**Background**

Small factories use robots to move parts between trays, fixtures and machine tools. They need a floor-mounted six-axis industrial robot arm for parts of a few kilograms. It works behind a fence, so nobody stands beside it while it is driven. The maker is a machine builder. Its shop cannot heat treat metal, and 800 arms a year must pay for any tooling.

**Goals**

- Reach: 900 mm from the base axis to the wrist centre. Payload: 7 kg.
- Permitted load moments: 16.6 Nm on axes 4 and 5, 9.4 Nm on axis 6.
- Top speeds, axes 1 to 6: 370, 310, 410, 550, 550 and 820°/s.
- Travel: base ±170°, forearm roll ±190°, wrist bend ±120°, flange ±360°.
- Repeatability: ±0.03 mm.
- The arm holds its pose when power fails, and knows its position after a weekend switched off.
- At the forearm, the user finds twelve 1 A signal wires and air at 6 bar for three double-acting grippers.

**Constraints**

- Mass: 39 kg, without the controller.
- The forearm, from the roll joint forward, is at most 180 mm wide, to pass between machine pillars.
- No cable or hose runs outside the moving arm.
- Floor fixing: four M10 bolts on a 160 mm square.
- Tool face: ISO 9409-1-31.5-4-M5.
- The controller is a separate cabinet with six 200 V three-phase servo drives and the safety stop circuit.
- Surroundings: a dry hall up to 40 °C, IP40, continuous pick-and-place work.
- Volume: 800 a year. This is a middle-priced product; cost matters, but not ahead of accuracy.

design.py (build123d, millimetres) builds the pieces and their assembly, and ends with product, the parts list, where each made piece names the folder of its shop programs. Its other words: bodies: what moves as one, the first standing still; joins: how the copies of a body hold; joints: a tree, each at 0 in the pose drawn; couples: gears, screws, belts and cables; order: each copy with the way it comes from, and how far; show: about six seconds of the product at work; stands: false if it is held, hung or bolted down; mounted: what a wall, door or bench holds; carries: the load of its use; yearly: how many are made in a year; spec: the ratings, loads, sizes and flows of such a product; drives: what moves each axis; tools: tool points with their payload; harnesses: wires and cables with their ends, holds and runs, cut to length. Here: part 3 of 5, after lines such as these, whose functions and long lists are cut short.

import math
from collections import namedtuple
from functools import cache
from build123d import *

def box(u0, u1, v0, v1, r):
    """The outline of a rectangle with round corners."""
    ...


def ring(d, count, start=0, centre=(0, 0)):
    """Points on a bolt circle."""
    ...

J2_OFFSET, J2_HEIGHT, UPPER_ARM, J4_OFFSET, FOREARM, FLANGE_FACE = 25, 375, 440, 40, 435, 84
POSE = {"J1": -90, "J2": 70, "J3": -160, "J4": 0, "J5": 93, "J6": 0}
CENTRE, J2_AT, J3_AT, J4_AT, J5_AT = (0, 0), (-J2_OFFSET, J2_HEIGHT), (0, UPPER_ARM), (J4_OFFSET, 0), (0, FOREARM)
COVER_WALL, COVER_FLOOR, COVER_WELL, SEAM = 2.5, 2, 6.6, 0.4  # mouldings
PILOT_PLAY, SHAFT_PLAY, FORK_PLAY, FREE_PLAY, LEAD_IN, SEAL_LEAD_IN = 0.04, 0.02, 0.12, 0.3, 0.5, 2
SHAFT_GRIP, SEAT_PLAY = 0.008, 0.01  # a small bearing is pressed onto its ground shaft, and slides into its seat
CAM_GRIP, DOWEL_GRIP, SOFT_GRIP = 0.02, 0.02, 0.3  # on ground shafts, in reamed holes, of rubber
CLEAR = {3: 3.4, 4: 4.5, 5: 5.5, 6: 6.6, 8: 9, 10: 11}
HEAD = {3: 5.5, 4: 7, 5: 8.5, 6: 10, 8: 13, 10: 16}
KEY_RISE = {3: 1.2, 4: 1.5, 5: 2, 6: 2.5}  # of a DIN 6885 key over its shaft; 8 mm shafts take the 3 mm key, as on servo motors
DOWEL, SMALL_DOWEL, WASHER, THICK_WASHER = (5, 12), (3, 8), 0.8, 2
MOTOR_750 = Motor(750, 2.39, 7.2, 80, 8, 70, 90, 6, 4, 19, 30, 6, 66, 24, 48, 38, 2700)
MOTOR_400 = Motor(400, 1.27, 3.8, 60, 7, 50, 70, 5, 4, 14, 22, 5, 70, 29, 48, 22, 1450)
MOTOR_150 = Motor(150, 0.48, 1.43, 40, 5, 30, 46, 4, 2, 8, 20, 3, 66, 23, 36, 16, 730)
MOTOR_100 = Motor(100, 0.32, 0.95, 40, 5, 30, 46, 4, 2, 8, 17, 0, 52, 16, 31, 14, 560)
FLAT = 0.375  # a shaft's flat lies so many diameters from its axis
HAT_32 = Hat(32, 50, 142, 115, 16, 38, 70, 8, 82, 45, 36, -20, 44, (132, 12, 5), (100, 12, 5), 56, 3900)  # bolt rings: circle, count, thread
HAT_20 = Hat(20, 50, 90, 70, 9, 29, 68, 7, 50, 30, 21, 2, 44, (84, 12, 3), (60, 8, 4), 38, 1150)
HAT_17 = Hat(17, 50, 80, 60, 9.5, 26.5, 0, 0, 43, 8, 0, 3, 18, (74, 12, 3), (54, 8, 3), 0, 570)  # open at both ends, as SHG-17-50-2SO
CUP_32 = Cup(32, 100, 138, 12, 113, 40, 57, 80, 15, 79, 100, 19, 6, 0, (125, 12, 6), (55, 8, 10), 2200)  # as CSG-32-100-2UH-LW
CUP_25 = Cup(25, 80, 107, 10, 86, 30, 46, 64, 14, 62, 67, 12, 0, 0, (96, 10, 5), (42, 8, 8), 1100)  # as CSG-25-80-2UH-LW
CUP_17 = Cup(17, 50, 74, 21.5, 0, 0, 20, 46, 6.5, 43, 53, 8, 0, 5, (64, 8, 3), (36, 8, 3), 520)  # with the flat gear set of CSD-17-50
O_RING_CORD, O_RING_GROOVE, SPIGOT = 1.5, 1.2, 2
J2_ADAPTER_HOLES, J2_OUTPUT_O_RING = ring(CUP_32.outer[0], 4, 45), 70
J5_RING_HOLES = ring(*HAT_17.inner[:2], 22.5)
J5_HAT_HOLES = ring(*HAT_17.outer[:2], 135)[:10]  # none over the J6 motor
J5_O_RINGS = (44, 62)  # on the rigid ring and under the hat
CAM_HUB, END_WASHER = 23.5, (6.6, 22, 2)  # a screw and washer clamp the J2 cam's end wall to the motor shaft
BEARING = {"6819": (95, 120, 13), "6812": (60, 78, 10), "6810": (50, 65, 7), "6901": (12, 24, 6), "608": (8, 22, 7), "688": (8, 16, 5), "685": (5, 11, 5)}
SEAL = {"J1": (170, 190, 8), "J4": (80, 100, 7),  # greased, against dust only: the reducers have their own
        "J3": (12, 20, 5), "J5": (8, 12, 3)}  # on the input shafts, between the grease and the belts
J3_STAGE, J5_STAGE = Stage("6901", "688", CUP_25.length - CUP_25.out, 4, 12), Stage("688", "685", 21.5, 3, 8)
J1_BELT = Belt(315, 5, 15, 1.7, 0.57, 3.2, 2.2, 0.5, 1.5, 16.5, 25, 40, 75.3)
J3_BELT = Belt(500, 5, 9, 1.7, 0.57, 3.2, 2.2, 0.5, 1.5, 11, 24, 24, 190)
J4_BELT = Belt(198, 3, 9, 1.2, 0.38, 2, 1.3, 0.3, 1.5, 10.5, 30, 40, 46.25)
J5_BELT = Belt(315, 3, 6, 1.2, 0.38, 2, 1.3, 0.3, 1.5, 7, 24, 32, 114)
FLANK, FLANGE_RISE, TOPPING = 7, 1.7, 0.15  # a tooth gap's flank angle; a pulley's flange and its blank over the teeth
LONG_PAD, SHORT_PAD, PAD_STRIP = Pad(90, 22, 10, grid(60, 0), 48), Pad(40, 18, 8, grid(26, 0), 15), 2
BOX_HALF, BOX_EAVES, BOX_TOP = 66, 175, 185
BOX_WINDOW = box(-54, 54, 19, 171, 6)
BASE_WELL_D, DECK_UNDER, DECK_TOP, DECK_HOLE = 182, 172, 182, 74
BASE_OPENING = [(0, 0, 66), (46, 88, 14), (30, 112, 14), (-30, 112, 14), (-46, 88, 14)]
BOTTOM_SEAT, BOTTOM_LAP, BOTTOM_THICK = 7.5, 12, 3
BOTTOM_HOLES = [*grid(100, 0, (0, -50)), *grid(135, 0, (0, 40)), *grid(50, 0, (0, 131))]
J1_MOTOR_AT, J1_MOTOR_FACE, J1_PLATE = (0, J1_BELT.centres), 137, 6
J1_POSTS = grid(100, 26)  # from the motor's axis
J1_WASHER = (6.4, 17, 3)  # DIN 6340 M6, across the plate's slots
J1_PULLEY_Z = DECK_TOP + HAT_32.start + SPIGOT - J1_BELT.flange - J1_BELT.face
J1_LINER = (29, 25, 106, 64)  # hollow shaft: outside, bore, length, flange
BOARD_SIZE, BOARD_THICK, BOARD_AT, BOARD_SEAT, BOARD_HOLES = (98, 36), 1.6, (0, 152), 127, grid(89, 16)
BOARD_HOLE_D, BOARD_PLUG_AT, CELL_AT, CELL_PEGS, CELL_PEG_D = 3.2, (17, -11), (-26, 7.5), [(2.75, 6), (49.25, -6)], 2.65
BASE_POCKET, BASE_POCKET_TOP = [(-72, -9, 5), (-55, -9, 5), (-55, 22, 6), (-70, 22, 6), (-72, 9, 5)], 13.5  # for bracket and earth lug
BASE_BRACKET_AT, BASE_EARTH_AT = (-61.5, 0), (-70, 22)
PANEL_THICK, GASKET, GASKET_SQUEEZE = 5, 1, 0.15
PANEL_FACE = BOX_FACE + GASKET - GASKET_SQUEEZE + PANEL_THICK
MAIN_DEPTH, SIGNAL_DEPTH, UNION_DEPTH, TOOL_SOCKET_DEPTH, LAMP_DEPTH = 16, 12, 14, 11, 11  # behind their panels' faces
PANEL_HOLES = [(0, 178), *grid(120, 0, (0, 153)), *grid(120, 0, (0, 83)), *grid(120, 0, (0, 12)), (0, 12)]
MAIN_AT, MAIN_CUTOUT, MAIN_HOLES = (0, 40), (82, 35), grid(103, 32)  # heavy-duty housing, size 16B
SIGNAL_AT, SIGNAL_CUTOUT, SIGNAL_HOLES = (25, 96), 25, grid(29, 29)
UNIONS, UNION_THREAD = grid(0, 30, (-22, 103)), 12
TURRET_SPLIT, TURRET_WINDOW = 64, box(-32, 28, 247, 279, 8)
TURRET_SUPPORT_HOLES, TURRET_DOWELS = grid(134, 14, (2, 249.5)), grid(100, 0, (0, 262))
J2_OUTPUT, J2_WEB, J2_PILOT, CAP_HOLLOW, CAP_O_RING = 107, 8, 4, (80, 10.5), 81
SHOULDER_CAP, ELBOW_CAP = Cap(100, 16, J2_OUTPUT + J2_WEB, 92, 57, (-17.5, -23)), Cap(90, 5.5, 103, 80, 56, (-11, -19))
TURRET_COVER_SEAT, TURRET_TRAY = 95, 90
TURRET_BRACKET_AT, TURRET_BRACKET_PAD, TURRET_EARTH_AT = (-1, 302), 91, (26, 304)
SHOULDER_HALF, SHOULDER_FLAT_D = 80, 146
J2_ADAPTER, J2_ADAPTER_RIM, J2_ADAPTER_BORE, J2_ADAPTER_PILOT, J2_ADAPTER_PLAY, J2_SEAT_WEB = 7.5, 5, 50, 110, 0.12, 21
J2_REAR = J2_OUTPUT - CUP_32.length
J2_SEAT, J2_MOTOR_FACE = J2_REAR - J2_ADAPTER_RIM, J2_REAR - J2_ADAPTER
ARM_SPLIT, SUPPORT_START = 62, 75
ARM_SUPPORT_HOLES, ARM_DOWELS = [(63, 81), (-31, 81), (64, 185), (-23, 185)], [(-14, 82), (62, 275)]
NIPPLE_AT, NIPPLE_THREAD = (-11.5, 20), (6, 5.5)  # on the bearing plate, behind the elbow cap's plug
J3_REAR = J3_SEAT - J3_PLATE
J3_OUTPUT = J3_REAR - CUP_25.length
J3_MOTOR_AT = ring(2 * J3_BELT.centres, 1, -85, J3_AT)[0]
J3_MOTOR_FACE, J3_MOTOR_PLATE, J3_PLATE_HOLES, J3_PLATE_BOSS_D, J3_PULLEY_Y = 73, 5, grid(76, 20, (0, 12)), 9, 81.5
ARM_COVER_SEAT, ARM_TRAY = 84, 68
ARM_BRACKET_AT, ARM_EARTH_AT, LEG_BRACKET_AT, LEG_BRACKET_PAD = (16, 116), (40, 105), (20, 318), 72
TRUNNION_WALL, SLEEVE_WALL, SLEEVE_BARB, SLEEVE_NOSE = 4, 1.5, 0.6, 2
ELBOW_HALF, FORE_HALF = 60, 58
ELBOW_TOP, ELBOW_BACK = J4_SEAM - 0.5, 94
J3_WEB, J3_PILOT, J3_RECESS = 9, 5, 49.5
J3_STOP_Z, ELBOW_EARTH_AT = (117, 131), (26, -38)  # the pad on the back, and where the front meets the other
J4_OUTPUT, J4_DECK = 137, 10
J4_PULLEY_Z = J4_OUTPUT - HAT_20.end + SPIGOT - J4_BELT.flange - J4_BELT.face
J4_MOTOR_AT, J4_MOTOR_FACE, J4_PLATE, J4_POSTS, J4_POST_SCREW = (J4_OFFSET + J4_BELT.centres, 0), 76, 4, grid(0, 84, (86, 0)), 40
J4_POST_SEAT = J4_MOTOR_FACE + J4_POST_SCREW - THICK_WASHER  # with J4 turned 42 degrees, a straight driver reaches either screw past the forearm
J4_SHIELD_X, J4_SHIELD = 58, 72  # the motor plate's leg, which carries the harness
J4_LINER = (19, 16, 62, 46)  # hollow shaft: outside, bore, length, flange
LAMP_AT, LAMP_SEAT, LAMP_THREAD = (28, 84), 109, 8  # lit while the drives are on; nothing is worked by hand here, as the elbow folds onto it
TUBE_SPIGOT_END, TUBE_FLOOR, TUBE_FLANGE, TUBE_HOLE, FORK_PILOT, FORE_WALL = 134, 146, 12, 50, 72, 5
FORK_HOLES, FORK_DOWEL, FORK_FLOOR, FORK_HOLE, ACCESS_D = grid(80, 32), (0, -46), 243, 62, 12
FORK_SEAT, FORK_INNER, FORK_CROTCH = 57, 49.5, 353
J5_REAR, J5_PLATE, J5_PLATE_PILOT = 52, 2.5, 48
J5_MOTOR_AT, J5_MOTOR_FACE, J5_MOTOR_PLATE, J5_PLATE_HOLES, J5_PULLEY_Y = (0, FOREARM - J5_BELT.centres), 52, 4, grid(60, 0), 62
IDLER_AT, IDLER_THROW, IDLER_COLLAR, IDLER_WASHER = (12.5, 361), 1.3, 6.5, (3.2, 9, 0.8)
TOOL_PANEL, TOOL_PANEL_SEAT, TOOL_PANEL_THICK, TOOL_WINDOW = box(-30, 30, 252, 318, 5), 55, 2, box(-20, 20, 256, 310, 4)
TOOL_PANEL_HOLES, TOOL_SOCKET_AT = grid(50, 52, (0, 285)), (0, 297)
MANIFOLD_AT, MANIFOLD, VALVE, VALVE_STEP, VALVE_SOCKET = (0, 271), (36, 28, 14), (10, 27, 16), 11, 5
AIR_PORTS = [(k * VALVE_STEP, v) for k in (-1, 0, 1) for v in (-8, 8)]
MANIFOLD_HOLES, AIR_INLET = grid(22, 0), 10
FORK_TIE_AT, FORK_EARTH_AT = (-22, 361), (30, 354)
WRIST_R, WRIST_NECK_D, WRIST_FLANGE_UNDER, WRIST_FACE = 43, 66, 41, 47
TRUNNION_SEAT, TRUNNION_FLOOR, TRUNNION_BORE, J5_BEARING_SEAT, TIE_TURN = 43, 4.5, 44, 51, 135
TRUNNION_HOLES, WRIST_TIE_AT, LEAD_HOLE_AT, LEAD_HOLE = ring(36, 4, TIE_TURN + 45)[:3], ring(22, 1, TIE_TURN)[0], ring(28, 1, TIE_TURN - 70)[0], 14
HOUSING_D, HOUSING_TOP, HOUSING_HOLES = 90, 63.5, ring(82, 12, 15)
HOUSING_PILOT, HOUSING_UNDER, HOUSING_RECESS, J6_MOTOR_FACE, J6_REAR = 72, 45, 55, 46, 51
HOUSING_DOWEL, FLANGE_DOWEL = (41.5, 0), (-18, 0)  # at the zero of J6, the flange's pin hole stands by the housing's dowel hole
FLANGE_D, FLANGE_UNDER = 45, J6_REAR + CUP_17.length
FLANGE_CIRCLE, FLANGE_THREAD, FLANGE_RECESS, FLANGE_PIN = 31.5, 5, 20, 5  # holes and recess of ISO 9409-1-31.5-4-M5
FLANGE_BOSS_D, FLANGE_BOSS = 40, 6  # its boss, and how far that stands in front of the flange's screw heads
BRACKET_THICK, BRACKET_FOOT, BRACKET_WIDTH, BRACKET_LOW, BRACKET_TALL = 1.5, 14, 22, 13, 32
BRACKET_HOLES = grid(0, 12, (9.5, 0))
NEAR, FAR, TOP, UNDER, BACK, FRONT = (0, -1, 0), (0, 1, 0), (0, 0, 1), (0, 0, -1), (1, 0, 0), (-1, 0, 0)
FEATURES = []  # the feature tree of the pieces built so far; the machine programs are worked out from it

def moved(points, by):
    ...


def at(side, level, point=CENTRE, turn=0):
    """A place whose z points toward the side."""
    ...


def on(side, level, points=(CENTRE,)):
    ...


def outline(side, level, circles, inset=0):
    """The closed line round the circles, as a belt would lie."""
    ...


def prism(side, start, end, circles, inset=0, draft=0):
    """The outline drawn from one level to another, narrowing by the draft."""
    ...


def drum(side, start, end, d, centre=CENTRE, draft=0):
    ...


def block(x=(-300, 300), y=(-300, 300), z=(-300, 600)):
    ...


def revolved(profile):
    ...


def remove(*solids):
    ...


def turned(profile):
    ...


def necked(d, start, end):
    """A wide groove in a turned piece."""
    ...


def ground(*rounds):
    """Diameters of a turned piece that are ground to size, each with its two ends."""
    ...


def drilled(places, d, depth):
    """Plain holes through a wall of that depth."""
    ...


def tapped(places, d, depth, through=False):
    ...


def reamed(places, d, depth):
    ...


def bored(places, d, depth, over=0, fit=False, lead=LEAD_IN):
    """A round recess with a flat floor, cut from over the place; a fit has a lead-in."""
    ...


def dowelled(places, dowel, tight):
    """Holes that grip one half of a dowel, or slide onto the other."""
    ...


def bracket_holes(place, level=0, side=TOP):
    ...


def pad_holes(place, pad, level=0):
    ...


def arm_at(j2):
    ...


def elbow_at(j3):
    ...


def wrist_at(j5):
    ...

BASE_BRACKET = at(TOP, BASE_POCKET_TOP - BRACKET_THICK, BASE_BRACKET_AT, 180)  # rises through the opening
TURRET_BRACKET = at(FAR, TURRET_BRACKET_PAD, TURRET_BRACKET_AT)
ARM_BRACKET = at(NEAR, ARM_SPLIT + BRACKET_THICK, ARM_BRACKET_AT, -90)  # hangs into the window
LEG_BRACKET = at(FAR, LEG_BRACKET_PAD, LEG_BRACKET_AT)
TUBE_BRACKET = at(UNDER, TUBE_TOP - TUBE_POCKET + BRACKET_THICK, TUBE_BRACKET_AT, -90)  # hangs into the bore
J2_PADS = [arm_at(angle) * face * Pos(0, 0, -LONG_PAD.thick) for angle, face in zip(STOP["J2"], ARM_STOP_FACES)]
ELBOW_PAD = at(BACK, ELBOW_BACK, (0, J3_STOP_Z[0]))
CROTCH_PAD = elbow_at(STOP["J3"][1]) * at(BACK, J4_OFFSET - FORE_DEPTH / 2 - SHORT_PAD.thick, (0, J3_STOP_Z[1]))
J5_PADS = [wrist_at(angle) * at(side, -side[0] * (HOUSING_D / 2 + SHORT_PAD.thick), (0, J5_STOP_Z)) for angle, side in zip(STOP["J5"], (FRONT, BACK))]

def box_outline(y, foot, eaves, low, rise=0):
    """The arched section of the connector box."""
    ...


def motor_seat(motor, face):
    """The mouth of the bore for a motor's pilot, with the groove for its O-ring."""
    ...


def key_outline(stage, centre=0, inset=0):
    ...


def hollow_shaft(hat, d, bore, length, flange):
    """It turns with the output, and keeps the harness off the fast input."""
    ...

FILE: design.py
def make_base_hollow_shaft():
    return hollow_shaft(HAT_32, *J1_LINER)


def make_forearm_hollow_shaft():
    return hollow_shaft(HAT_20, *J4_LINER)


def cable_sleeve(bearing, length):
    """It lines a trunnion for the harness, and snaps in behind the trunnion's end."""
    seat = BEARING[bearing][0] - 2 * TRUNNION_WALL
    d, barb, bore, catch, end = seat - 0.1, seat + 2 * SLEEVE_BARB, seat - 2 * SLEEVE_WALL, length + 0.1, length + 0.1 + SLEEVE_NOSE
    with BuildPart() as sleeve:
        turned([(bore, -SLEEVE_WALL, 1), (seat + 7, -SLEEVE_WALL, LEAD_IN), (seat + 7, 0), (barb, 0), (barb, catch + 0.4), (seat - 0.6, end), (bore, end, LEAD_IN)])
        necked(d, 0, catch)
    return sleeve.part


def make_shoulder_sleeve():
    return cable_sleeve("6819", TURRET_TRAY - 1 - SHOULDER_HALF + BEARING["6819"][2])


def make_elbow_sleeve():
    return cable_sleeve("6812", ARM_TRAY + 1 - ELBOW_HALF + BEARING["6812"][2])


def make_wrist_trunnion():
    """A cup on the wrist that turns in the fork's bearing; the J6 motor's leads come through its floor, and are tied there."""
    d, _, width = BEARING["6810"]
    seat, length = d - SHAFT_PLAY, J5_BEARING_SEAT + width - TRUNNION_SEAT
    with BuildPart() as journal:
        turned([(0, -length), (seat, -length, LEAD_IN), (seat, 0, LEAD_IN), (0, 0)])
        bored(on(UNDER, -length), TRUNNION_BORE, length - TRUNNION_FLOOR, fit=True)
        drilled(on(UNDER, -TRUNNION_FLOOR, [LEAD_HOLE_AT]), LEAD_HOLE, TRUNNION_FLOOR)
        drilled(on(UNDER, -TRUNNION_FLOOR, TRUNNION_HOLES), CLEAR[3], TRUNNION_FLOOR)
        tapped(on(UNDER, -TRUNNION_FLOOR, [WRIST_TIE_AT]), 3, TRUNNION_FLOOR, through=True)
    return journal.part


def make_idler_stud():
    """The motor plate's slots set the J5 belt; this eccentric stud, turned by a pin in its collar, trims its length by 1.2."""
    d, _, width = BEARING["608"]
    seat = d + SHAFT_GRIP
    with BuildPart() as stud:
        turned([(0, 0), (d + 4, 0, 0.3), (d + 4, IDLER_COLLAR), (seat, IDLER_COLLAR), (seat, IDLER_COLLAR + width, 0.3), (0, IDLER_COLLAR + width)])
        drilled(on(TOP, IDLER_COLLAR + width, [(0, IDLER_THROW)]), CLEAR[3], IDLER_COLLAR + width)
        drilled(on(BACK, d / 2 + 2, [(0, IDLER_COLLAR / 2)]), 2, 2)
        ground((seat, IDLER_COLLAR, IDLER_COLLAR + width))
    return stud.part


def make_output_housing():
    pilot, floor = HOUSING_PILOT - PILOT_PLAY, J6_REAR - J6_MOTOR_FACE
    with BuildPart() as housing:
        turned([*motor_seat(MOTOR_100, J6_MOTOR_FACE), (HOUSING_RECESS, J6_MOTOR_FACE), (HOUSING_RECESS, HOUSING_UNDER), (pilot, HOUSING_UNDER, 0.3), (pilot, WRIST_FACE),
                (HOUSING_D, WRIST_FACE, 0.3), (HOUSING_D, HOUSING_TOP, LEAD_IN), (CUP_17.d, HOUSING_TOP, LEAD_IN), (CUP_17.d, J6_REAR), (MOTOR_100.pilot, J6_REAR, 0.3)])
        drilled(on(UNDER, WRIST_FACE, HOUSING_HOLES), CLEAR[3], HOUSING_TOP - WRIST_FACE)
        reamed(on(UNDER, WRIST_FACE, [HOUSING_DOWEL]), SMALL_DOWEL[0] + SHAFT_PLAY, HOUSING_TOP - WRIST_FACE + 0.5)
        tapped(on(UNDER, HOUSING_UNDER, ring(*CUP_17.outer[:2])), 3, J6_REAR - HOUSING_UNDER, through=True)
        tapped(on(UNDER, J6_MOTOR_FACE, ring(MOTOR_100.circle, 2, 135)), 4, floor, through=True)
    return housing.part


def make_tool_flange():
    thick, bolts = FLANGE_FACE - FLANGE_UNDER, ring(*CUP_17.inner[:2], 22.5)
    with BuildPart() as flange:
        turned([(FLANGE_RECESS, 0, 0.3), (FLANGE_D, 0, LEAD_IN), (FLANGE_D, thick - FLANGE_BOSS, LEAD_IN), (FLANGE_BOSS_D, thick - FLANGE_BOSS),
                (FLANGE_BOSS_D, thick, LEAD_IN), (FLANGE_RECESS, thick, LEAD_IN)])
        bored(on(TOP, thick, bolts), 6, thick - 3.5)  # these notch the boss, to let the screws in
        drilled(on(TOP, 3.5, bolts), CLEAR[3], 3.5)
        tapped(on(TOP, thick, ring(FLANGE_CIRCLE, 4, 45)), FLANGE_THREAD, thick, through=True)
        reamed(on(TOP, thick, ring(FLANGE_CIRCLE, 1)), FLANGE_PIN, thick + 1)
        dowelled(on(UNDER, 0, [FLANGE_DOWEL]), SMALL_DOWEL, tight=False)  # blind, as it would leave the boss a thin rim
    return flange.part


def tip_radius(belt, teeth):
    return round(teeth * belt.pitch / math.tau - belt.cord, 2)


def set_screw_size(belt):
    return 4 if belt.pitch == 5 else 3


def tooth_gap(belt, teeth):
    """The HTD form on the x axis, as three circles: a round root, from which the flanks open to the round tips."""
    root, tip, flank = tip_radius(belt, teeth) - belt.depth + belt.groove / 2, tip_radius(belt, teeth) - belt.tip, math.radians(FLANK)
    turn = flank + math.asin((belt.groove / 2 + belt.tip - root * math.sin(flank)) / tip)
    x, y = tip * math.cos(turn), tip * math.sin(turn)
    return [(x, -y, belt.tip), (root, 0, -belt.groove / 2), (x, y, belt.tip)]


def pulley(belt, teeth, bore, key=0, hat=None):
    """A toothed pulley with one flange; the two of a belt face opposite ways. It is screwed to a hollow input's end, or keyed and set on a shaft."""
    tip, length, gap = tip_radius(belt, teeth), belt.flange + belt.face, tooth_gap(belt, teeth)
    rim, blank = round(2 * (tip + FLANGE_RISE)), 2 * (tip + TOPPING)
    seat = [(hat.shaft, length, 0.3), (hat.shaft, length - SPIGOT), (bore, length - SPIGOT)] if hat else [(bore, length, LEAD_IN)]
    with BuildPart() as wheel:
        turned([(bore, 0, 0.3), (rim, 0, 0.3), (rim, belt.flange), (blank, belt.flange), (blank, length), *seat])
        with BuildSketch(Plane.XY.offset(belt.flange)):
            Circle(rim)
            add(Face(outline(TOP, 0, [(x * c - y * s, x * s + y * c, r) for c, s in ring(2, teeth) for x, y, r in gap])), mode=Mode.SUBTRACT)
        extrude(amount=belt.face, mode=Mode.SUBTRACT)
        FEATURES.append(dict(kind="grooved", places=on(TOP, length), gap=gap, count=teeth, depth=belt.face))
        if hat:
            drilled(on(TOP, length - SPIGOT, pulley_holes(hat)), CLEAR[3], length - SPIGOT)
            return wheel.part
        remove(block((0, key_top(bore, key) + 0.3), (-key / 2, key / 2)))
        FEATURES.append(dict(kind="keyway", width=key, to=key_top(bore, key) + 0.3, length=length))
        tapped(on(BACK, tip, [(0, belt.flange + belt.face / 2)]), set_screw_size(belt), tip - bore / 2, through=True)
    return wheel.part


def make_j1_motor_pulley():
    return pulley(J1_BELT, J1_BELT.driver, MOTOR_750.shaft, MOTOR_750.key)


def make_j1_input_pulley():
    return pulley(J1_BELT, J1_BELT.driven, HAT_32.bore - 1, hat=HAT_32)


def make_j3_motor_pulley():
    return pulley(J3_BELT, J3_BELT.driver, MOTOR_400.shaft, MOTOR_400.key)


def make_j3_input_pulley():
    return pulley(J3_BELT, J3_BELT.driven, CUP_25.shaft, J3_STAGE.key)


def make_j4_motor_pulley():
    return pulley(J4_BELT, J4_BELT.driver, MOTOR_150.shaft, MOTOR_150.key)


def make_j4_input_pulley():
    return pulley(J4_BELT, J4_BELT.driven, HAT_20.bore - 1, hat=HAT_20)


def make_j5_motor_pulley():
    return pulley(J5_BELT, J5_BELT.driver, MOTOR_150.shaft, MOTOR_150.key)


def make_j5_input_pulley():
    return pulley(J5_BELT, J5_BELT.driven, HAT_17.shaft, J5_STAGE.key)


# ================================================================ sheet pieces
def sheet(thickness, foot, leg=None, width=0):
    """A flat piece on z = 0; with a leg, an angle whose outer corner lies on the y axis and whose inner radius is one thickness."""
    extrude(foot, thickness, dir=TOP)
    if leg:
        extrude(leg, thickness, dir=BACK)
        edge = Face.make_rect(width, thickness, Plane(at(BACK, 2 * thickness, (0, thickness / 2))))
        add(Solid.revolve(edge, 90, Axis((2 * thickness, 0, 2 * thickness), FAR)))
    FEATURES.append(dict(kind="sheet", thickness=thickness, foot=foot, leg=leg, width=width))


def punched(points, d, slot=0):
    """Holes in a sketch, or slots along its y."""
    with Locations(*points):
        if slot:
            SlotCenterToCenter(slot, d, rotation=90, mode=Mode.SUBTRACT)
        else:
            Circle(d / 2, mode=Mode.SUBTRACT)


def motor_plate(motor, thickness, circles, slots, screw):
    with BuildSketch() as flat:
        add(Face(outline(TOP, 0, circles)))
        punched([CENTRE], motor.pilot + 0.3)
        punched(slots, CLEAR[screw], slot=3)
    with BuildPart() as plate:
        sheet(thickness, flat.face())
        tapped(on(TOP, thickness, ring(motor.circle, 4, 45)), motor.screw, thickness, through=True)
    return plate.part


def make_j1_motor_plate():
    circles = [(34, -36, 6), (52, -16, 6), (52, 16, 6), (34, 36, 6), (-34, 36, 6), (-52, 16, 6), (-52, -16, 6), (-34, -36, 6)]
    return motor_plate(MOTOR_750, J1_PLATE, circles, J1_POSTS, 6)


def make_j3_motor_plate():
    circles = [(26, -26, 5), (39, -3, 5), (39, 26, 5), (-39, 26, 5), (-39, -3, 5), (-26, -26, 5)]
    return motor_plate(MOTOR_400, J3_MOTOR_PLATE, circles, J3_PLATE_HOLES, 4)


def make_j5_motor_plate():
    return motor_plate(MOTOR_150, J5_MOTOR_PLATE, box(-36, 36, -22, 22, 5), J5_PLATE_HOLES, 4)


def tie_leg(thickness, width, height, bar, windows=1):
    """An upright whose windows leave a bar for a cable tie."""
    with BuildSketch(Plane.YZ) as leg:
        with Locations((0, 2 * thickness)):
            Rectangle(width, height - 2 * thickness, align=(Align.CENTER, Align.MIN))
        fillet(leg.vertices().group_by(Axis.Y)[-1], 3)
        with Locations((0, height - 1.5 * bar)), GridLocations(width / 2 / windows + bar, 0, windows, 1):
            SlotOverall(width / 2 / windows, bar, mode=Mode.SUBTRACT)
    return leg.sketch.face()


def make_j4_motor_plate():
    """Its leg holds the harness and keeps it off the motor and belt."""
    motor, width, posts = (J4_MOTOR_AT[0] - J4_SHIELD_X, 0), MOTOR_150.frame + 4, moved(J4_POSTS, (-J4_SHIELD_X, 0))
    with BuildSketch() as foot:
        with Locations((2 * J4_PLATE, 0)):
            Rectangle(motor[0] + MOTOR_150.frame / 2 + 0.5 - 2 * J4_PLATE, width, align=(Align.MIN, Align.CENTER))
        with Locations((posts[0][0], 0)):
            Rectangle(14, 2 * posts[1][1] + 9)
        fillet(foot.vertices().filter_by(lambda v: v.X > 3 * J4_PLATE), 3)
        punched([motor], MOTOR_150.pilot + 1)  # wide, as the bend draws it out of round
    leg = tie_leg(J4_PLATE, width, J4_SHIELD, 6, windows=2)
    with BuildPart() as plate:
        sheet(J4_PLATE, foot.face(), leg, width)
        tapped(on(TOP, J4_PLATE, ring(MOTOR_150.circle, 2, 45, motor) + posts), 4, J4_PLATE, through=True)
    return plate.part


def harness_bracket(height):
    with BuildSketch() as foot:
        with Locations((2 * BRACKET_THICK, 0)):
            Rectangle(BRACKET_FOOT - 2 * BRACKET_THICK, BRACKET_WIDTH, align=(Align.MIN, Align.CENTER))
        fillet(foot.vertices().group_by(Axis.X)[-1], 3)
        punched(BRACKET_HOLES, CLEAR[3])
    leg = tie_leg(BRACKET_THICK, BRACKET_WIDTH, height, 3)
    with BuildPart() as bracket:
        sheet(BRACKET_THICK, foot.face(), leg, BRACKET_WIDTH)
    return bracket.part


def make_harness_bracket():
    return harness_bracket(BRACKET_LOW)


def make_tall_bracket():
    return harness_bracket(BRACKET_TALL)


def make_bottom_plate():
    with BuildSketch() as flat:
        add(Face(outline(TOP, 0, BASE_OPENING, 0.5 - BOTTOM_LAP)))
        punched(BOTTOM_HOLES, CLEAR[4])
    with BuildPart() as plate:
        sheet(BOTTOM_THICK, flat.face())
    return plate.part


def panel_outline():
    return Plane.XZ.to_local_coords(box_outline(0, BOX_HALF - 1, BOX_HALF - 1, 1, -1))


def make_connector_panel():
    rim = panel_outline()
    with BuildSketch() as flat:
        add(rim)
        punched(PANEL_HOLES, CLEAR[4])
        punched(UNIONS, UNION_THREAD + 0.4)
        punched([SIGNAL_AT], SIGNAL_CUTOUT)
        with Locations(MAIN_AT):
            RectangleRounded(*MAIN_CUTOUT, 2, mode=Mode.SUBTRACT)
    with BuildPart() as panel:
        sheet(PANEL_THICK, flat.face())
        tapped(on(TOP, PANEL_THICK, moved(MAIN_HOLES, MAIN_AT)), 4, PANEL_THICK, through=True)
        tapped(on(TOP, PANEL_THICK, moved(SIGNAL_HOLES, SIGNAL_AT)), 3, PANEL_THICK, through=True)
    return panel.part


def make_panel_gasket():
    rim = panel_outline()
    with BuildSketch() as flat:
        add(rim)
        add(Face(outline(TOP, 0, BOX_WINDOW)), mode=Mode.SUBTRACT)
        punched(PANEL_HOLES, CLEAR[4])
    with BuildPart() as gasket:
        sheet(GASKET, flat.face())
    return gasket.part


def make_tool_panel():
    with BuildSketch() as flat:
        add(Face(outline(TOP, 0, TOOL_PANEL)))
        punched(TOOL_PANEL_HOLES + moved(MANIFOLD_HOLES, MANIFOLD_AT), CLEAR[3])
        punched(moved(AIR_PORTS, MANIFOLD_AT), 8.5)
        punched([TOOL_SOCKET_AT], UNION_THREAD + 0.4)
    with BuildPart() as panel:
        sheet(TOOL_PANEL_THICK, flat.face())
    return panel.part


def make_battery_board():
    with BuildPart() as board:
        with BuildSketch():
            Rectangle(*BOARD_SIZE)
            punched(BOARD_HOLES, BOARD_HOLE_D)
            punched(moved(CELL_PEGS, CELL_AT), CELL_PEG_D)
        extrude(amount=BOARD_THICK)
    return board.part


# ================================================================ bought pieces
def round_piece(profile, holes=()):
    """A bought piece of that profile; holes: (places, diameter, depth)."""
    with BuildPart() as piece:
        add(revolved(profile))
        for places, d, depth in holes:
            add([drum(TOP, 0, -depth, d).moved(p) for p in places], mode=Mode.SUBTRACT)
    return piece.part


def motor_holes(motor):
    return ring(motor.circle, motor.screws, 45)


def key_top(shaft, key):
    """How far from the axis a shaft's key, or its flat, lies."""
    return shaft / 2 + KEY_RISE[key] if key else shaft * FLAT


def motor_section(motor, start, end):
    """The square frame, relieved at the corners for the flange screws."""
    with BuildPart() as frame:
        add(prism(TOP, start, end, box(-motor.frame / 2, motor.frame / 2, -motor.frame / 2, motor.frame / 2, motor.frame / 10)))
        relief = HEAD[motor.screw] / 2 + 0.7
        remove(*(prism(TOP, start, end, [(*p, relief), (2 * p[0], 2 * p[1], 2 * relief)]) for p in ring(motor.circle, 4, 45)))
    return frame.part


def motor_sockets(motor):
    """Mouth, width, height and depth of the power and brake socket (Micro-Fit 2x3) and of the encoder's (JST GH 7)."""
    x, z = motor.frame / 2 + 1.5, -motor.stator - motor.brake / 2
    return [((x, -motor.frame * 0.15, z), 10.1, 7.1, 6.2), ((x, motor.frame * 0.15, z), 10.2, 4.4, 3.2)]


def make_stator(motor):
    half = motor.frame / 2
    with BuildPart() as stator:
        add([prism(TOP, 0, -motor.flange, box(-half, half, -half, half, half / 5)), motor_section(motor, -motor.flange, -motor.stator)])
        add(revolved([(0, 0), (motor.pilot - PILOT_PLAY, 0), (motor.pilot - PILOT_PLAY, 2.5, LEAD_IN), (0, 2.5)]))
        remove(drum(TOP, 3, -motor.stator, motor.shaft + 0.06), drum(TOP, -motor.flange - 3, 5 - motor.stator, half + 1),
               *(drum(TOP, 0, -motor.flange, CLEAR[motor.screw], p) for p in motor_holes(motor)))
    return stator.part


def make_brake(motor, leads=False):
    end, middle = -motor.stator - motor.brake, -motor.stator - motor.brake / 2
    with BuildPart() as brake:
        add(motor_section(motor, -motor.stator, end))
        remove(drum(TOP, 0, end, motor.shaft + 0.06), drum(TOP, -motor.stator, -motor.stator - 5, motor.frame * 0.7 + 1))
        if leads:
            add(drum(BACK, motor.frame / 2, motor.frame / 2 + 1, 9, (0, middle)))
        for (x, y, z), width, height, depth in motor_sockets(motor) * (not leads):
            add(block((x - 2, x), (y - width / 2 - 0.8, y + width / 2 + 0.8), (z - height / 2 - 0.8, z + height / 2 + 0.8)))
            remove(block((x - depth, x), (y - width / 2, y + width / 2), (z - height / 2, z + height / 2)))
    return brake.part


def make_encoder(motor):
    z = -motor.stator - motor.brake
    return round_piece([(motor.cap_d - 4, z), (motor.cap_d, z), (motor.cap_d, z - motor.cap, 2), (0, z - motor.cap), (0, z - 9), (motor.cap_d - 4, z - 9)])


def make_rotor(motor):
    """Shaft, magnets, brake disc and code disc."""
    d, brake, code = motor.shaft - SHAFT_PLAY, -motor.stator, -motor.stator - motor.brake - 5
    disc = lambda size, top, under: [(d, top), (size, top), (size, under), (d, under)]
    with BuildPart() as rotor:
        add(revolved([(0, motor.reach), (d, motor.reach, LEAD_IN), *disc(motor.frame / 2, -motor.flange - 3.1, brake + 5.1),
                      *disc(motor.frame * 0.7, brake - 1, brake - 4), *disc(motor.cap_d - 8, code, code - 1), (d, code - 2), (0, code - 2)]))
        if motor.key:
            add(block((0, key_top(motor.shaft, motor.key)), (0.02 - motor.key / 2, motor.key / 2 - 0.02), (6, motor.reach - 1)))
            remove(drum(TOP, motor.reach, motor.reach - 2.5 * motor.key, motor.key))
        else:
            remove(block(x=(key_top(motor.shaft, 0), 20), z=(5, 50)))
    return rotor.part


def rollers(d, z, size):
    return [(d, z - size), (d + 2 * size, z), (d, z + size)]


def pulley_holes(hat):
    return ring((hat.shaft + hat.bore) / 2, 4, 45)

def hat_threads(hat):
    """Tapped holes of the rigid ring, the hat flange and the hollow input."""
    if not hat.bore:
        return [(on(UNDER, 0, J5_RING_HOLES), 3, 10)], [], []
    ring_holes = [(on(UNDER, 0, ring(*hat.inner[:2])), hat.inner[2], 12)]
    if hat.start < 0:  # driven from the ring's side
        return ring_holes, [(on(TOP, hat.length + hat.cover, ring(hat.liner, 4, 45)), 3, 7)], [(on(UNDER, hat.start, pulley_holes(hat)), 3, 8)]
    return ring_holes + [(on(UNDER, 0, ring(hat.liner, 4, 45)), 3, 5)], [], [(on(TOP, hat.end, pulley_holes(hat)), 3, 8)]


def make_hat_ring(hat):
    d, top = hat.ring_d - PILOT_PLAY, hat.length - 4
    end = [(hat.flex + 0.2, 5), (hat.shaft + 0.2, 5), (hat.shaft + 0.2, 0)] if hat.cover else [(hat.flex + 0.2, 0)]
    return round_piece([(d, 0, LEAD_IN), *rollers(d, (hat.step + top) / 2, 4), (d, top), (hat.flex + 0.2, top), *end], hat_threads(hat)[0])


def make_hat_flexspline(hat):
    d, lid, under, track = hat.d - PILOT_PLAY, hat.cover_d - PILOT_PLAY, hat.length - 3, hat.ring_d + 0.06
    if hat.cover:
        teeth, end = 5.5, [(lid, hat.length), (lid, hat.length + hat.cover, LEAD_IN), (hat.shaft + 0.2, hat.length + hat.cover), (hat.shaft + 0.2, under), (hat.flex - 1.2, under)]
    else:
        seal, floor = J5_O_RINGS[1], hat.length - O_RING_GROOVE
        teeth, end = 2.5, [(seal + 4, hat.length), (seal + 4, floor), (seal, floor), (seal, hat.length), (hat.flex - 1.2, hat.length)]
    profile = [(track, hat.step), (d, hat.step, 0.2), (d, hat.length, LEAD_IN), *end, (hat.flex - 1.2, teeth), (hat.flex, teeth), (hat.flex, under),
               (track, under), *rollers(track, (hat.step + under - 1) / 2, 4)[::-1]]
    return round_piece(profile, [*hat_threads(hat)[1], (on(TOP, hat.length, ring(*hat.outer[:2])), CLEAR[hat.outer[2]], hat.length)])


def make_hat_generator(hat):
    d, cam, top = hat.shaft - SHAFT_PLAY, hat.flex - 1.3, 6 + hat.flex / 7
    return round_piece([(hat.bore, hat.start), (d, hat.start, 0.3), (d, 5.1), (d + 5, 5.1), (d + 5, 6), (cam, 6), (cam, top), (d + 5, top), (d + 5, hat.length - 3.1),
                        (d, hat.length - 3.1), (d, hat.end, 0.3), (hat.bore, hat.end)], hat_threads(hat)[2])


def cup_track(cup):
    under, top = cup.length - cup.out, min(cup.case + cup.nose, cup.length)
    return (under + top) / 2, 2


def cup_threads(cup):
    """Tapped holes of the case and of the output."""
    case = [(on(UNDER, 0, J2_ADAPTER_HOLES), 3, 8)] * (cup is CUP_32)
    return case, [(on(TOP, cup.length, ring(*cup.inner[:2], 22.5 * (cup is CUP_17))), cup.inner[2], cup.out - 1)]


def make_cup_ring(cup):
    d, under, top, track = cup.d - PILOT_PLAY, cup.length - cup.out, cup.case + cup.nose, cup.out_d + 0.06
    nose = [(cup.nose_d, cup.case), (cup.nose_d, top, LEAD_IN)] * bool(cup.nose)
    bolts = on(TOP, cup.case, ring(*cup.outer[:2]))
    profile = [(cup.spigot, O_RING_GROOVE), (cup.spigot + 4, O_RING_GROOVE), (cup.spigot + 4, 0), (d, 0, LEAD_IN), (d, cup.case, LEAD_IN), *nose, (track, top),
               *rollers(track, *cup_track(cup))[::-1], (track, under - 0.5), (cup.flex + 0.2, under - 0.5), (cup.flex + 0.2, 2.5), (cup.spigot, 2.5)]
    return round_piece(profile, [*cup_threads(cup)[0], (bolts, CLEAR[cup.outer[2]], cup.case), *[(bolts, HEAD[cup.outer[2]] + 0.5, cup.sunk)] * bool(cup.sunk)])


def make_cup_flexspline(cup):
    d, under, holes = cup.out_d - PILOT_PLAY, cup.length - cup.out, cup_threads(cup)[1]
    if cup is CUP_32:
        seal, floor, bore = J2_OUTPUT_O_RING, cup.length - O_RING_GROOVE, END_WASHER[1] + 4
        middle = [(seal + 4, cup.length), (seal + 4, floor), (seal, floor), (seal, cup.length), (bore, cup.length, LEAD_IN), (bore, under)]
    elif cup is CUP_25:  # the blind seat of the input shaft's small bearing
        _, seat, width = BEARING[J3_STAGE.pilot]
        floor = under + width + FREE_PLAY
        middle = [(0, cup.length), (0, floor + 0.5), (seat - 2, floor + 0.5), (seat - 2, floor), (seat + SEAT_PLAY, floor), (seat + SEAT_PLAY, under, LEAD_IN)]
    else:
        boss = FLANGE_RECESS - PILOT_PLAY
        middle = [(boss, cup.length), (boss, cup.length + SPIGOT, 0.3), (0, cup.length + SPIGOT), (0, under)]
        holes.append((on(TOP, cup.length, [FLANGE_DOWEL]), SMALL_DOWEL[0] - DOWEL_GRIP, SMALL_DOWEL[1] / 2))
    wall = cup.flex - PILOT_PLAY
    return round_piece([(cup.flex - 1.2, 3), (wall, 3), (wall, under), (d, under), *rollers(d, *cup_track(cup)), (d, cup.length, LEAD_IN), *middle, (cup.flex - 1.2, under)], holes)


def make_generator(unit, top, key=0):
    """A cam for a solid shaft, with its hub up to top."""
    with BuildPart() as cam:
        add([drum(TOP, 3, 3 + unit.flex / 7, unit.flex - 1.3), drum(TOP, 3, top, unit.shaft + 13)])
        if key:
            shaft_end = MOTOR_750.reach - J2_ADAPTER
            remove(drum(TOP, 0, shaft_end, unit.shaft), drum(TOP, 0, top, CLEAR[key]), block((0, key_top(unit.shaft, key) + 0.3), (-key / 2, key / 2), (0, shaft_end)))
        else:
            remove(drum(TOP, 0, top, unit.shaft) & block(x=(-20, key_top(unit.shaft, 0) + SHAFT_PLAY)))
    return cam.part


def ball_row(size, track):
    """The row of balls that keeps a bearing's rings together."""
    width = BEARING[size][2]
    return rollers(track, width / 2, width / 5)


def make_inner_ring(size):
    bore, d, width = BEARING[size]
    track = bore + 0.32 * (d - bore)
    return round_piece([(bore, 0, 0.3), (track, 0), *ball_row(size, track), (track, width), (bore, width, 0.3)])


def make_outer_ring(size):
    bore, d, width = BEARING[size]
    track = bore + 0.32 * (d - bore) + 0.1
    return round_piece([(track, 0), (d, 0, 0.3), (d, width, 0.3), (track, width), *ball_row(size, track)[::-1]])


def make_lip_seal(joint):
    shaft, d, width = SEAL[joint]
    lip, rim, wall, step = shaft - SOFT_GRIP, d + SOFT_GRIP, (d - shaft) / 8, min(1, (d - shaft) / 10)
    return round_piece([(shaft + 2 * step, 0), (rim, 0), (rim, width, LEAD_IN * step), (d - 2 * wall, width), (d - 2 * wall, 1.5 * step), (shaft + 2 * step + 2 * wall, 1.5 * step),
                        (lip + 2 * wall + step, width - step), (lip + step, width - step), (lip, width - 2 * step)])


def make_o_ring(bore):
    with BuildPart() as seal:
        Torus((bore + O_RING_CORD) / 2, O_RING_CORD / 2)
    return seal.part


def make_belt(belt, motor, idler=None):
    """The belt's back, lying on the tips of the teeth; the driven pulley is at the origin. Its teeth are left off"""
    circles = [(0, 0, tip_radius(belt, belt.driven)), (*motor, tip_radius(belt, belt.driver))]
    if idler:
        circles.append((*idler, -BEARING["608"][1] / 2 - belt.back))
    with BuildPart() as band:
        add(prism(TOP, -belt.width / 2, belt.width / 2, circles, -belt.back))
        remove(prism(TOP, -belt.width, belt.width, circles))
    return band.part


def hexagon(across_flats, start, end):
    return Solid.extrude(Face(Wire.make_polygon([(*p, start) for p in ring(across_flats / math.cos(math.pi / 6), 6, 30)])), (0, 0, end - start))


def make_screw(standard, d, length):
    key = {3: 2.5, 4: 3, 5: 4, 6: 5, 8: 6, 10: 8}[d]
    shank = [(0, -length), (d, -length, 0.1 * d), (d, 0)]
    with BuildPart() as screw:
        if standard == "ISO4762":
            add(revolved([*shank, (HEAD[d], 0), (HEAD[d], d, 0.1 * d), (0, d)]))
            remove(hexagon(key, 0.45 * d, d))
        elif standard == "ISO7380":
            add(revolved([*shank, (1.9 * d, 0), (1.9 * d, 0.08 * d), (1.72 * d, 0.22 * d), (0.8 * d, 0.55 * d), (0, 0.55 * d)]))
            remove(hexagon(key - 0.5, 0.2 * d, d))
        else:
            add(revolved([*shank, (0, 0)]))
            remove(hexagon(d / 2, -2, 0))
    return screw.part


def make_washer(bore=4.3, d=9, thick=WASHER):
    return round_piece([(bore, 0), (d, 0), (d, thick), (bore, thick)])


def make_nut(d, across_flats, height):
    with BuildPart() as nut:
        add(hexagon(across_flats, 0, height))
        remove(drum(TOP, 0, height, d))
    return nut.part


def make_dowel(d, length):
    return round_piece([(0, 0), (d, 0, d / 10), (d, length, d / 10), (0, length)])


def make_diamond_pin(d, length):
    """Its free half bears on two lands only, at +y and -y, and so leaves play toward the round dowel."""
    with BuildPart() as pin:
        add(make_dowel(d, length))
        with BuildSketch(Plane.XY.offset(length / 2)):
            Circle(d)
            Polygon((0.4 * d, 0), (0, 0.7 * d), (-0.4 * d, 0), (0, -0.7 * d), mode=Mode.SUBTRACT)
        extrude(amount=length, mode=Mode.SUBTRACT)
    return pin.part


def make_stop_pin(d, length, wall):
    with BuildPart() as pin:
        add(revolved([(d - 2 * wall, 0), (d + 2 * DOWEL_GRIP, 0, 1), (d + 2 * DOWEL_GRIP, length, LEAD_IN), (d - 2 * wall, length)]))
        remove(block((-0.5, 0.5), (0, d)))
    return pin.part


def make_key(stage):
    with BuildPart() as key:
        add(prism(BACK, -stage.key, 0, key_outline(stage, inset=SEAT_PLAY / 2)))
    return key.part


def make_stop_pad(pad):
    with BuildPart() as buffer:
        add(prism(TOP, 0, pad.thick, box(-pad.length / 2, pad.length / 2, -pad.width / 2, pad.width / 2, 2)))
        with Locations(*on(TOP, pad.thick, pad.holes)):
            CounterBoreHole(CLEAR[4] / 2, 4.25, pad.thick - PAD_STRIP)
    return buffer.part


def make_grease_nipple():
    d, length = NIPPLE_THREAD
    with BuildPart() as nipple:
        add([hexagon(7, 0, 3), revolved([(0, -length), (d, -length, LEAD_IN), (d, 0), (0, 0)])])
        remove(revolved([(0, -length), (2, -length), (2, 1.5), (5, 3), (0, 3)]))
    return nipple.part


def make_plug(shank, length, head, height):
    return round_piece([(0, -length), (shank, -length, 0.3), (shank, 0), (head, 0), (head, height, LEAD_IN), (0, height)])


def make_slotted_plug(shank, length, head, height):
    with BuildPart() as plug:
        add(make_plug(shank, length, head, height))
        with Locations(*(at(TOP, height, turn=turn) for turn in (0, 90))):
            Box(head / 2, head / 8, height, mode=Mode.SUBTRACT)
    return plug.part


def make_tie_mount():
    with BuildPart() as mount:
        add(prism(TOP, 0, 4.5, box(-7.5, 7.5, -5, 5, 2)))
        remove(drum(TOP, 0, 5, CLEAR[3]), drum(TOP, 2, 5, 6.2), block((-8, 8), (-1.5, 1.5), (2, 3.2)))
    return mount.part


def make_main_connector():
    width, height = MAIN_CUTOUT
    with BuildPart() as housing:
        add([prism(TOP, 0, 5, box(-55, 55, -22, 22, 4)), prism(TOP, 0, 27, box(-47, 47, -21.5, 21.5, 5)),
             prism(TOP, -MAIN_DEPTH, 0, box(2 - width / 2, width / 2 - 2, 1 - height / 2, height / 2 - 1, 2))])
        remove(prism(TOP, 21, 27, box(-43, 43, -17.5, 17.5, 3)), *(drum(TOP, 0, 5, CLEAR[4], p) for p in MAIN_HOLES))
        with BuildPart() as lever:  # the two locking levers
            add(prism(TOP, 14, 22, box(14, 59, -24.5, 24.5, 5)))
            remove(prism(TOP, 14, 22, box(0, 56.5, -21.5, 21.5, 2.5)))
            add(prism(TOP, 18, 22, box(57, 66, -15, 15, 3)))
            add([drum(FAR, way * 24, way * 27, 12, (23, 18), 20) for way in (-1, 1)])  # their pivots
            mirror(about=Plane.YZ)
    return housing.part


def make_signal_socket():
    with BuildPart() as socket:
        add(prism(TOP, 0, 3, box(-18, 18, -18, 18, 3)))
        add(revolved([(0, -SIGNAL_DEPTH), (SIGNAL_CUTOUT - 1, -SIGNAL_DEPTH), (SIGNAL_CUTOUT - 1, 3), (30, 3), (30, 17, 1), (25, 17), (25, 12), (0, 12)]))
        remove(*(drum(TOP, 0, 3, CLEAR[3], p) for p in SIGNAL_HOLES))
    return socket.part


def make_air_union():
    with BuildPart() as union:
        add([hexagon(17, 0, 5), revolved([(0, -UNION_DEPTH), (UNION_THREAD, -UNION_DEPTH, LEAD_IN), (UNION_THREAD, 10), (8, 10), (8, 12), (11, 12), (11, 13.5), (0, 13.5)])])
        remove(drum(TOP, -UNION_DEPTH, 14, 4))
    return union.part


def make_tool_socket():
    with BuildPart() as socket:
        add([hexagon(13, 0, 5), revolved([(0, -TOOL_SOCKET_DEPTH), (UNION_THREAD, -TOOL_SOCKET_DEPTH, LEAD_IN), (UNION_THREAD, 9), (13.5, 9), (13.5, 15, LEAD_IN), (9, 15), (9, 12), (0, 12)])])
    return socket.part


def make_drive_lamp():
    return round_piece([(0, -LAMP_DEPTH), (LAMP_THREAD, -LAMP_DEPTH, LEAD_IN), (LAMP_THREAD, 0), (10.5, 0), (10.5, 4.5, LEAD_IN), (7, 4.5), (7, 5.5, LEAD_IN), (0, 5.5)])


def make_valve_block():
    width, height, depth = MANIFOLD
    with BuildPart() as manifold:
        add([prism(TOP, -depth, 0, box(-width / 2, width / 2, -height / 2, height / 2, 2)), *(drum(TOP, 0, 3.5, 8, p) for p in AIR_PORTS)])
        remove(*(drum(TOP, -depth, 4, 4, p) for p in AIR_PORTS), *(drum(TOP, -6, 0, 3, p) for p in MANIFOLD_HOLES))
        with Locations((0, 0, -depth)), GridLocations(VALVE_STEP, 0, 3, 1):
            Box(*VALVE, align=(Align.CENTER, Align.CENTER, Align.MAX))
        remove(*(drum(BACK, way * width / 2, way * 8, 4, (0, -AIR_INLET)) for way in (-1, 1)))  # supply and exhaust
        with Locations(at(TOP, -depth - VALVE[2] - 5, (0, VALVE_SOCKET))):  # JST GH 8
            Box(13.2, 6, 5, align=(Align.CENTER, Align.CENTER, Align.MIN))
            Box(11.4, 4.4, 3.2, align=(Align.CENTER, Align.CENTER, Align.MIN), mode=Mode.SUBTRACT)
    return manifold.part


HOME = Location()
ARM = arm_at(POSE["J2"])
ELBOW = ARM * elbow_at(POSE["J3"])
FORE = ELBOW * Pos(J4_OFFSET, 0, 0)
WRIST = FORE * wrist_at(POSE["J5"])

J1_GEAR, J1_MOTOR = at(TOP, DECK_TOP), at(TOP, J1_MOTOR_FACE, J1_MOTOR_AT, 90)
J2_GEAR, J2_MOTOR = ARM * at(NEAR, -J2_REAR, turn=90), ARM * at(NEAR, -J2_MOTOR_FACE, turn=90)
J3_GEAR, J3_MOTOR = ARM * at(FAR, -J3_REAR, J3_AT), ARM * at(NEAR, -J3_MOTOR_FACE, J3_MOTOR_AT, -90)
J4_GEAR, J4_MOTOR = FORE * at(UNDER, J4_OUTPUT), ELBOW * at(TOP, J4_MOTOR_FACE, J4_MOTOR_AT, 90)
J5_GEAR, J5_MOTOR = FORE * at(FAR, -J5_REAR, J5_AT), FORE * at(NEAR, -J5_MOTOR_FACE, J5_MOTOR_AT, -90)
J6_GEAR, J6_MOTOR = WRIST * at(TOP, J6_REAR), WRIST * at(TOP, J6_MOTOR_FACE, turn=90)
J1_PULLEY, J3_PULLEY = at(TOP, J1_PULLEY_Z), ARM * at(NEAR, -J3_PULLEY_Y, J3_AT)
J4_PULLEY, J5_PULLEY = FORE * at(TOP, J4_PULLEY_Z), FORE * at(NEAR, -J5_PULLEY_Y, J5_AT)
J1_SHAFT, IDLER = J1_GEAR * at(UNDER, HAT_32.length + HAT_32.cover), FORE * at(NEAR, -FORK_SEAT, IDLER_AT)
SHOULDER_LID, ELBOW_LID = at(NEAR, -SHOULDER_CAP.seat, J2_AT), ARM * at(NEAR, -ELBOW_CAP.seat, J3_AT)
MANIFOLD_PLACE, LAMP_PLACE = FORE * at(BACK, TOOL_PANEL_SEAT, MANIFOLD_AT), ELBOW * at(BACK, LAMP_SEAT, LAMP_AT)
BOARD_PLACE = at(FAR, BOARD_SEAT, BOARD_AT, 180)
BRACKET_PLACES = [TURRET_BRACKET, ARM * ARM_BRACKET, ARM * LEG_BRACKET, FORE * TUBE_BRACKET]
FORK_TIE, WRIST_TIE = FORE * at(FAR, FORK_SEAT, FORK_TIE_AT), WRIST * at(FAR, TRUNNION_SEAT + TRUNNION_FLOOR, WRIST_TIE_AT, -TIE_TURN)
EARTHS = {"base": at(UNDER, BASE_POCKET_TOP, BASE_EARTH_AT), "turret": at(FAR, TURRET_COVER_SEAT, TURRET_EARTH_AT, 90),  # a lug's wires leave along x
          "upper arm": ARM * at(FAR, ARM_SPLIT, ARM_EARTH_AT, -90), "elbow": ELBOW * at(BACK, ELBOW_BACK, ELBOW_EARTH_AT, 90), "forearm": FORE * at(FAR, FORK_SEAT, FORK_EARTH_AT, 90)}
ARM_DOWEL_LINE = math.degrees(math.atan2(ARM_DOWELS[0][1] - ARM_DOWELS[1][1], ARM_DOWELS[1][0] - ARM_DOWELS[0][0]))
TOOL_PANEL_FACE = TOOL_PANEL_SEAT + TOOL_PANEL_THICK


def belt_middle(driven, belt):
    return driven * Pos(0, 0, belt.flange + belt.face / 2)


def driver_place(motor, driven, belt):
    """The motor's pulley, turned over so that its teeth lie in line with the driven one's."""
    middle = (motor.inverse() * belt_middle(driven, belt)).position.Z
    return motor * at(UNDER, middle + belt.flange + belt.face / 2)


def key_place(driven, stage, belt):
    return driven * Pos(key_top(BEARING[stage.main][0], stage.key), 0, (belt.flange + belt.face) / 2)


J1_DRIVER, J3_DRIVER = driver_place(J1_MOTOR, J1_PULLEY, J1_BELT), driver_place(J3_MOTOR, J3_PULLEY, J3_BELT)
J4_DRIVER, J5_DRIVER = driver_place(J4_MOTOR, J4_PULLEY, J4_BELT), driver_place(J5_MOTOR, J5_PULLEY, J5_BELT)
J1_PLATE_SEATS = on(UNDER, J1_MOTOR_FACE, moved(J1_POSTS, J1_MOTOR_AT))
J3_PLATE_SEATS = [ARM * p for p in on(NEAR, -J3_MOTOR_FACE - J3_MOTOR_PLATE, moved(J3_PLATE_HOLES, J3_MOTOR_AT))]
J4_PLATE_SEATS = [ELBOW * p for p in on(TOP, J4_POST_SEAT, J4_POSTS)]
J5_PLATE_SEATS = [FORE * p for p in on(NEAR, -J5_MOTOR_FACE - J5_MOTOR_PLATE, moved(J5_PLATE_HOLES, J5_MOTOR_AT))]

# ================================================================ screws
# Cap screws are grade 12.9, tightened to what A356-T6 bears twice over: M3 1.4, M4 3, M5 6, M6 10, M8 25 and M10 45 Nm. Each reducer then holds 1.5 times its peak or more by friction.
# Those in the drives and the set screws go in with medium thread lock, the caps' plugs and the J2 and J6 motors' screws with sealant; neither is listed
Screws = namedtuple("Screws", "standard d length body places")
CAP, BUTTON, SET = "ISO4762", "ISO7380", "ISO4026"
SCREW_KIND = {CAP: "Cap screw", BUTTON: "Button screw", SET: "Set screw"}


def screws(standard, d, length, body, frame, places):
    return Screws(standard, d, length, body, [frame * p for p in places])


def motor_screws(motor, length, body, frame):
    return screws(CAP, motor.screw, length, body, frame, on(UNDER, -motor.flange, motor_holes(motor)))


def set_screw(belt, length, body, frame, shaft, key):
    return screws(SET, set_screw_size(belt), length, body, belt_middle(frame, belt), on(BACK, key_top(shaft, key) + length))


def case_screws(cup, length, body, frame):
    return screws(CAP, cup.outer[2], length, body, frame, on(TOP, cup.case - cup.sunk, ring(*cup.outer[:2])))


def plate_screws(d, length, body, seats, washer=THICK_WASHER):
    """The screws that hold a belt's tension; each bears on a hardened washer that spans its slot."""
    return screws(CAP, d, length, body, HOME, [seat * Pos(0, 0, washer) for seat in seats])


def cover_screws(body, frame, side, seat, points):
    return screws(BUTTON, 3, 8, body, frame, on(side, seat + sum(side) * COVER_FLOOR, points))


SCREWS = {
    "J1 ring": screws(CAP, 5, 20, "base", HOME, on(UNDER, DECK_UNDER, ring(*HAT_32.inner[:2]))),
    "J1 flange": screws(CAP, 5, 30, "turret", J1_GEAR, on(UNDER, HAT_32.step, ring(*HAT_32.outer[:2]))),
    "J1 shaft": screws(CAP, 3, 8, "turret", J1_SHAFT, on(UNDER, -3, ring(HAT_32.liner, 4, 45))),
    "J1 pulley": screws(CAP, 3, 20, "J1 input", J1_PULLEY, on(UNDER, 0, pulley_holes(HAT_32))),
    "J1 motor": motor_screws(MOTOR_750, 14, "base", J1_MOTOR),
    "J1 plate": plate_screws(6, 20, "base", J1_PLATE_SEATS, J1_WASHER[2]),
    "J1 driver": set_screw(J1_BELT, 5, "J1 rotor", J1_DRIVER, MOTOR_750.shaft, MOTOR_750.key),
    "J2 adapter": screws(CAP, 3, 8, "upper arm", J2_GEAR, on(UNDER, 3.2 - J2_ADAPTER_RIM, J2_ADAPTER_HOLES)),
    "J2 motor": motor_screws(MOTOR_750, 16, "upper arm", J2_MOTOR),
    "J2 cam": screws(CAP, MOTOR_750.key, 16, "J2 rotor", J2_GEAR, on(TOP, CAM_HUB + END_WASHER[2])),
    "J2 case": case_screws(CUP_32, 30, "upper arm", J2_GEAR),
    "J2 output": screws(CAP, 10, 20, "turret", HOME, on(NEAR, -J2_OUTPUT - J2_WEB, ring(*CUP_32.inner[:2], 0, J2_AT))),
    "turret support": screws(CAP, 5, 16, "turret", HOME, on(FAR, TURRET_SPLIT + 6, TURRET_SUPPORT_HOLES)),
    "J3 pulley": set_screw(J3_BELT, 6, "J3 input", J3_PULLEY, CUP_25.shaft, J3_STAGE.key),
    "J3 case": case_screws(CUP_25, 25, "upper arm", J3_GEAR),
    "J3 plate": plate_screws(4, 16, "upper arm", J3_PLATE_SEATS),
    "J3 driver": set_screw(J3_BELT, 6, "J3 rotor", J3_DRIVER, MOTOR_400.shaft, MOTOR_400.key),
    "J3 motor": motor_screws(MOTOR_400, 12, "upper arm", J3_MOTOR),
    "J3 output": screws(CAP, 8, 20, "elbow", ELBOW, on(FAR, J3_WEB - J3_OUTPUT, ring(*CUP_25.inner[:2]))),
    "arm support": screws(CAP, 5, 20, "upper arm", ARM, on(FAR, ARM_SPLIT + 10, ARM_SUPPORT_HOLES)),
    "J4 shaft": screws(CAP, 3, 6, "forearm", J4_GEAR, on(UNDER, -3, ring(HAT_20.liner, 4, 45))),
    "J4 pulley": screws(CAP, 3, 16, "J4 input", J4_PULLEY, on(UNDER, 0, pulley_holes(HAT_20))),
    "J4 case": screws(CAP, 3, 30, "elbow", J4_GEAR, on(UNDER, HAT_20.step, ring(*HAT_20.outer[:2]))),
    "J4 motor": motor_screws(MOTOR_150, 10, "elbow", J4_MOTOR),
    "J4 driver": set_screw(J4_BELT, 4, "J4 rotor", J4_DRIVER, MOTOR_150.shaft, MOTOR_150.key),
    "J4 plate": plate_screws(4, J4_POST_SCREW, "elbow", J4_PLATE_SEATS),
    "J4 output": screws(CAP, 4, 16, "forearm", FORE, on(TOP, TUBE_FLOOR, ring(*HAT_20.inner[:2]))),
    "fork": screws(CAP, 6, 20, "forearm", FORE, on(TOP, FORK_FLOOR, FORK_HOLES)),
    "J5 pulley": set_screw(J5_BELT, 4, "J5 input", J5_PULLEY, HAT_17.shaft, J5_STAGE.key),
    "J5 ring": screws(CAP, 3, 16, "forearm", FORE, on(NEAR, -FORK_SEAT - J5_PLATE, moved(J5_RING_HOLES, J5_AT))),
    "J5 output": screws(CAP, 3, 22, "wrist", WRIST, on(NEAR, HAT_17.step - J5_REAR, J5_HAT_HOLES)),
    "trunnion": screws(CAP, 3, 10, "wrist", WRIST, on(FAR, TRUNNION_SEAT + TRUNNION_FLOOR, TRUNNION_HOLES)),
    "J5 motor": motor_screws(MOTOR_150, 10, "forearm", J5_MOTOR),
    "J5 driver": set_screw(J5_BELT, 4, "J5 rotor", J5_DRIVER, MOTOR_150.shaft, MOTOR_150.key),
    "J5 plate": plate_screws(4, 12, "forearm", J5_PLATE_SEATS),
    "idler": screws(BUTTON, 3, 20, "forearm", IDLER, on(TOP, IDLER_COLLAR + BEARING["608"][2] + IDLER_WASHER[2], [(0, IDLER_THROW)])),
    "J6 motor": motor_screws(MOTOR_100, 10, "wrist", J6_MOTOR),
    "J6 case": case_screws(CUP_17, 22, "wrist", J6_GEAR),
    "flange": screws(CAP, 3, 8, "flange", WRIST, on(TOP, FLANGE_UNDER + 3.5, ring(*CUP_17.inner[:2], 22.5))),
    "housing": screws(CAP, 3, 22, "wrist", WRIST, on(TOP, HOUSING_TOP, HOUSING_HOLES)),
    "manifold": screws(BUTTON, 3, 6, "forearm", MANIFOLD_PLACE, on(TOP, TOOL_PANEL_THICK, MANIFOLD_HOLES)),
    "tool panel": screws(BUTTON, 3, 6, "forearm", FORE, on(BACK, TOOL_PANEL_FACE, TOOL_PANEL_HOLES)),
    "base bracket": screws(BUTTON, 3, 6, "base", HOME, bracket_holes(BASE_BRACKET, 0, UNDER)),
    "turret bracket": screws(BUTTON, 3, 6, "turret", HOME, bracket_holes(TURRET_BRACKET, BRACKET_THICK)),
    "arm bracket": screws(BUTTON, 3, 6, "upper arm", ARM, bracket_holes(ARM_BRACKET, 0, UNDER)),
    "leg bracket": screws(BUTTON, 3, 6, "upper arm", ARM, bracket_holes(LEG_BRACKET, BRACKET_THICK)),
    "tube bracket": screws(BUTTON, 3, 6, "forearm", FORE, bracket_holes(TUBE_BRACKET, 0, UNDER)),
    "fork tie": screws(BUTTON, 3, 6, "forearm", FORK_TIE, on(TOP, 2)),
    "wrist tie": screws(BUTTON, 3, 6, "wrist", WRIST_TIE, on(TOP, 2)),
    "board": screws(BUTTON, 3, 8, "base", BOARD_PLACE, on(TOP, BOARD_THICK, BOARD_HOLES)),
    **{f"{link} earth": screws(BUTTON, 4, 6, link, place, on(TOP, WASHER)) for link, place in EARTHS.items()},
    **{f"J2 pad {k}": screws(BUTTON, 4, 10, "turret", HOME, pad_holes(place, LONG_PAD, PAD_STRIP)) for k, place in enumerate(J2_PADS)},
    "crotch pad": screws(BUTTON, 4, 8, "upper arm", ARM, pad_holes(CROTCH_PAD, SHORT_PAD, PAD_STRIP)),
    "elbow pad": screws(BUTTON, 4, 8, "elbow", ELBOW, pad_holes(ELBOW_PAD, SHORT_PAD, PAD_STRIP)),
    **{f"J5 pad {k}": screws(BUTTON, 4, 8, "forearm", FORE, pad_holes(place, SHORT_PAD, PAD_STRIP)) for k, place in enumerate(J5_PADS)},

    "bottom plate": screws(BUTTON, 4, 10, "base", HOME, on(UNDER, BOTTOM_SEAT - BOTTOM_THICK, BOTTOM_HOLES)),
    "main connector": screws(CAP, 4, 10, "base", HOME, on(FAR, PANEL_FACE + 5, moved(MAIN_HOLES, MAIN_AT))),
    "signal socket": screws(BUTTON, 3, 8, "base", HOME, on(FAR, PANEL_FACE + 3, moved(SIGNAL_HOLES, SIGNAL_AT))),
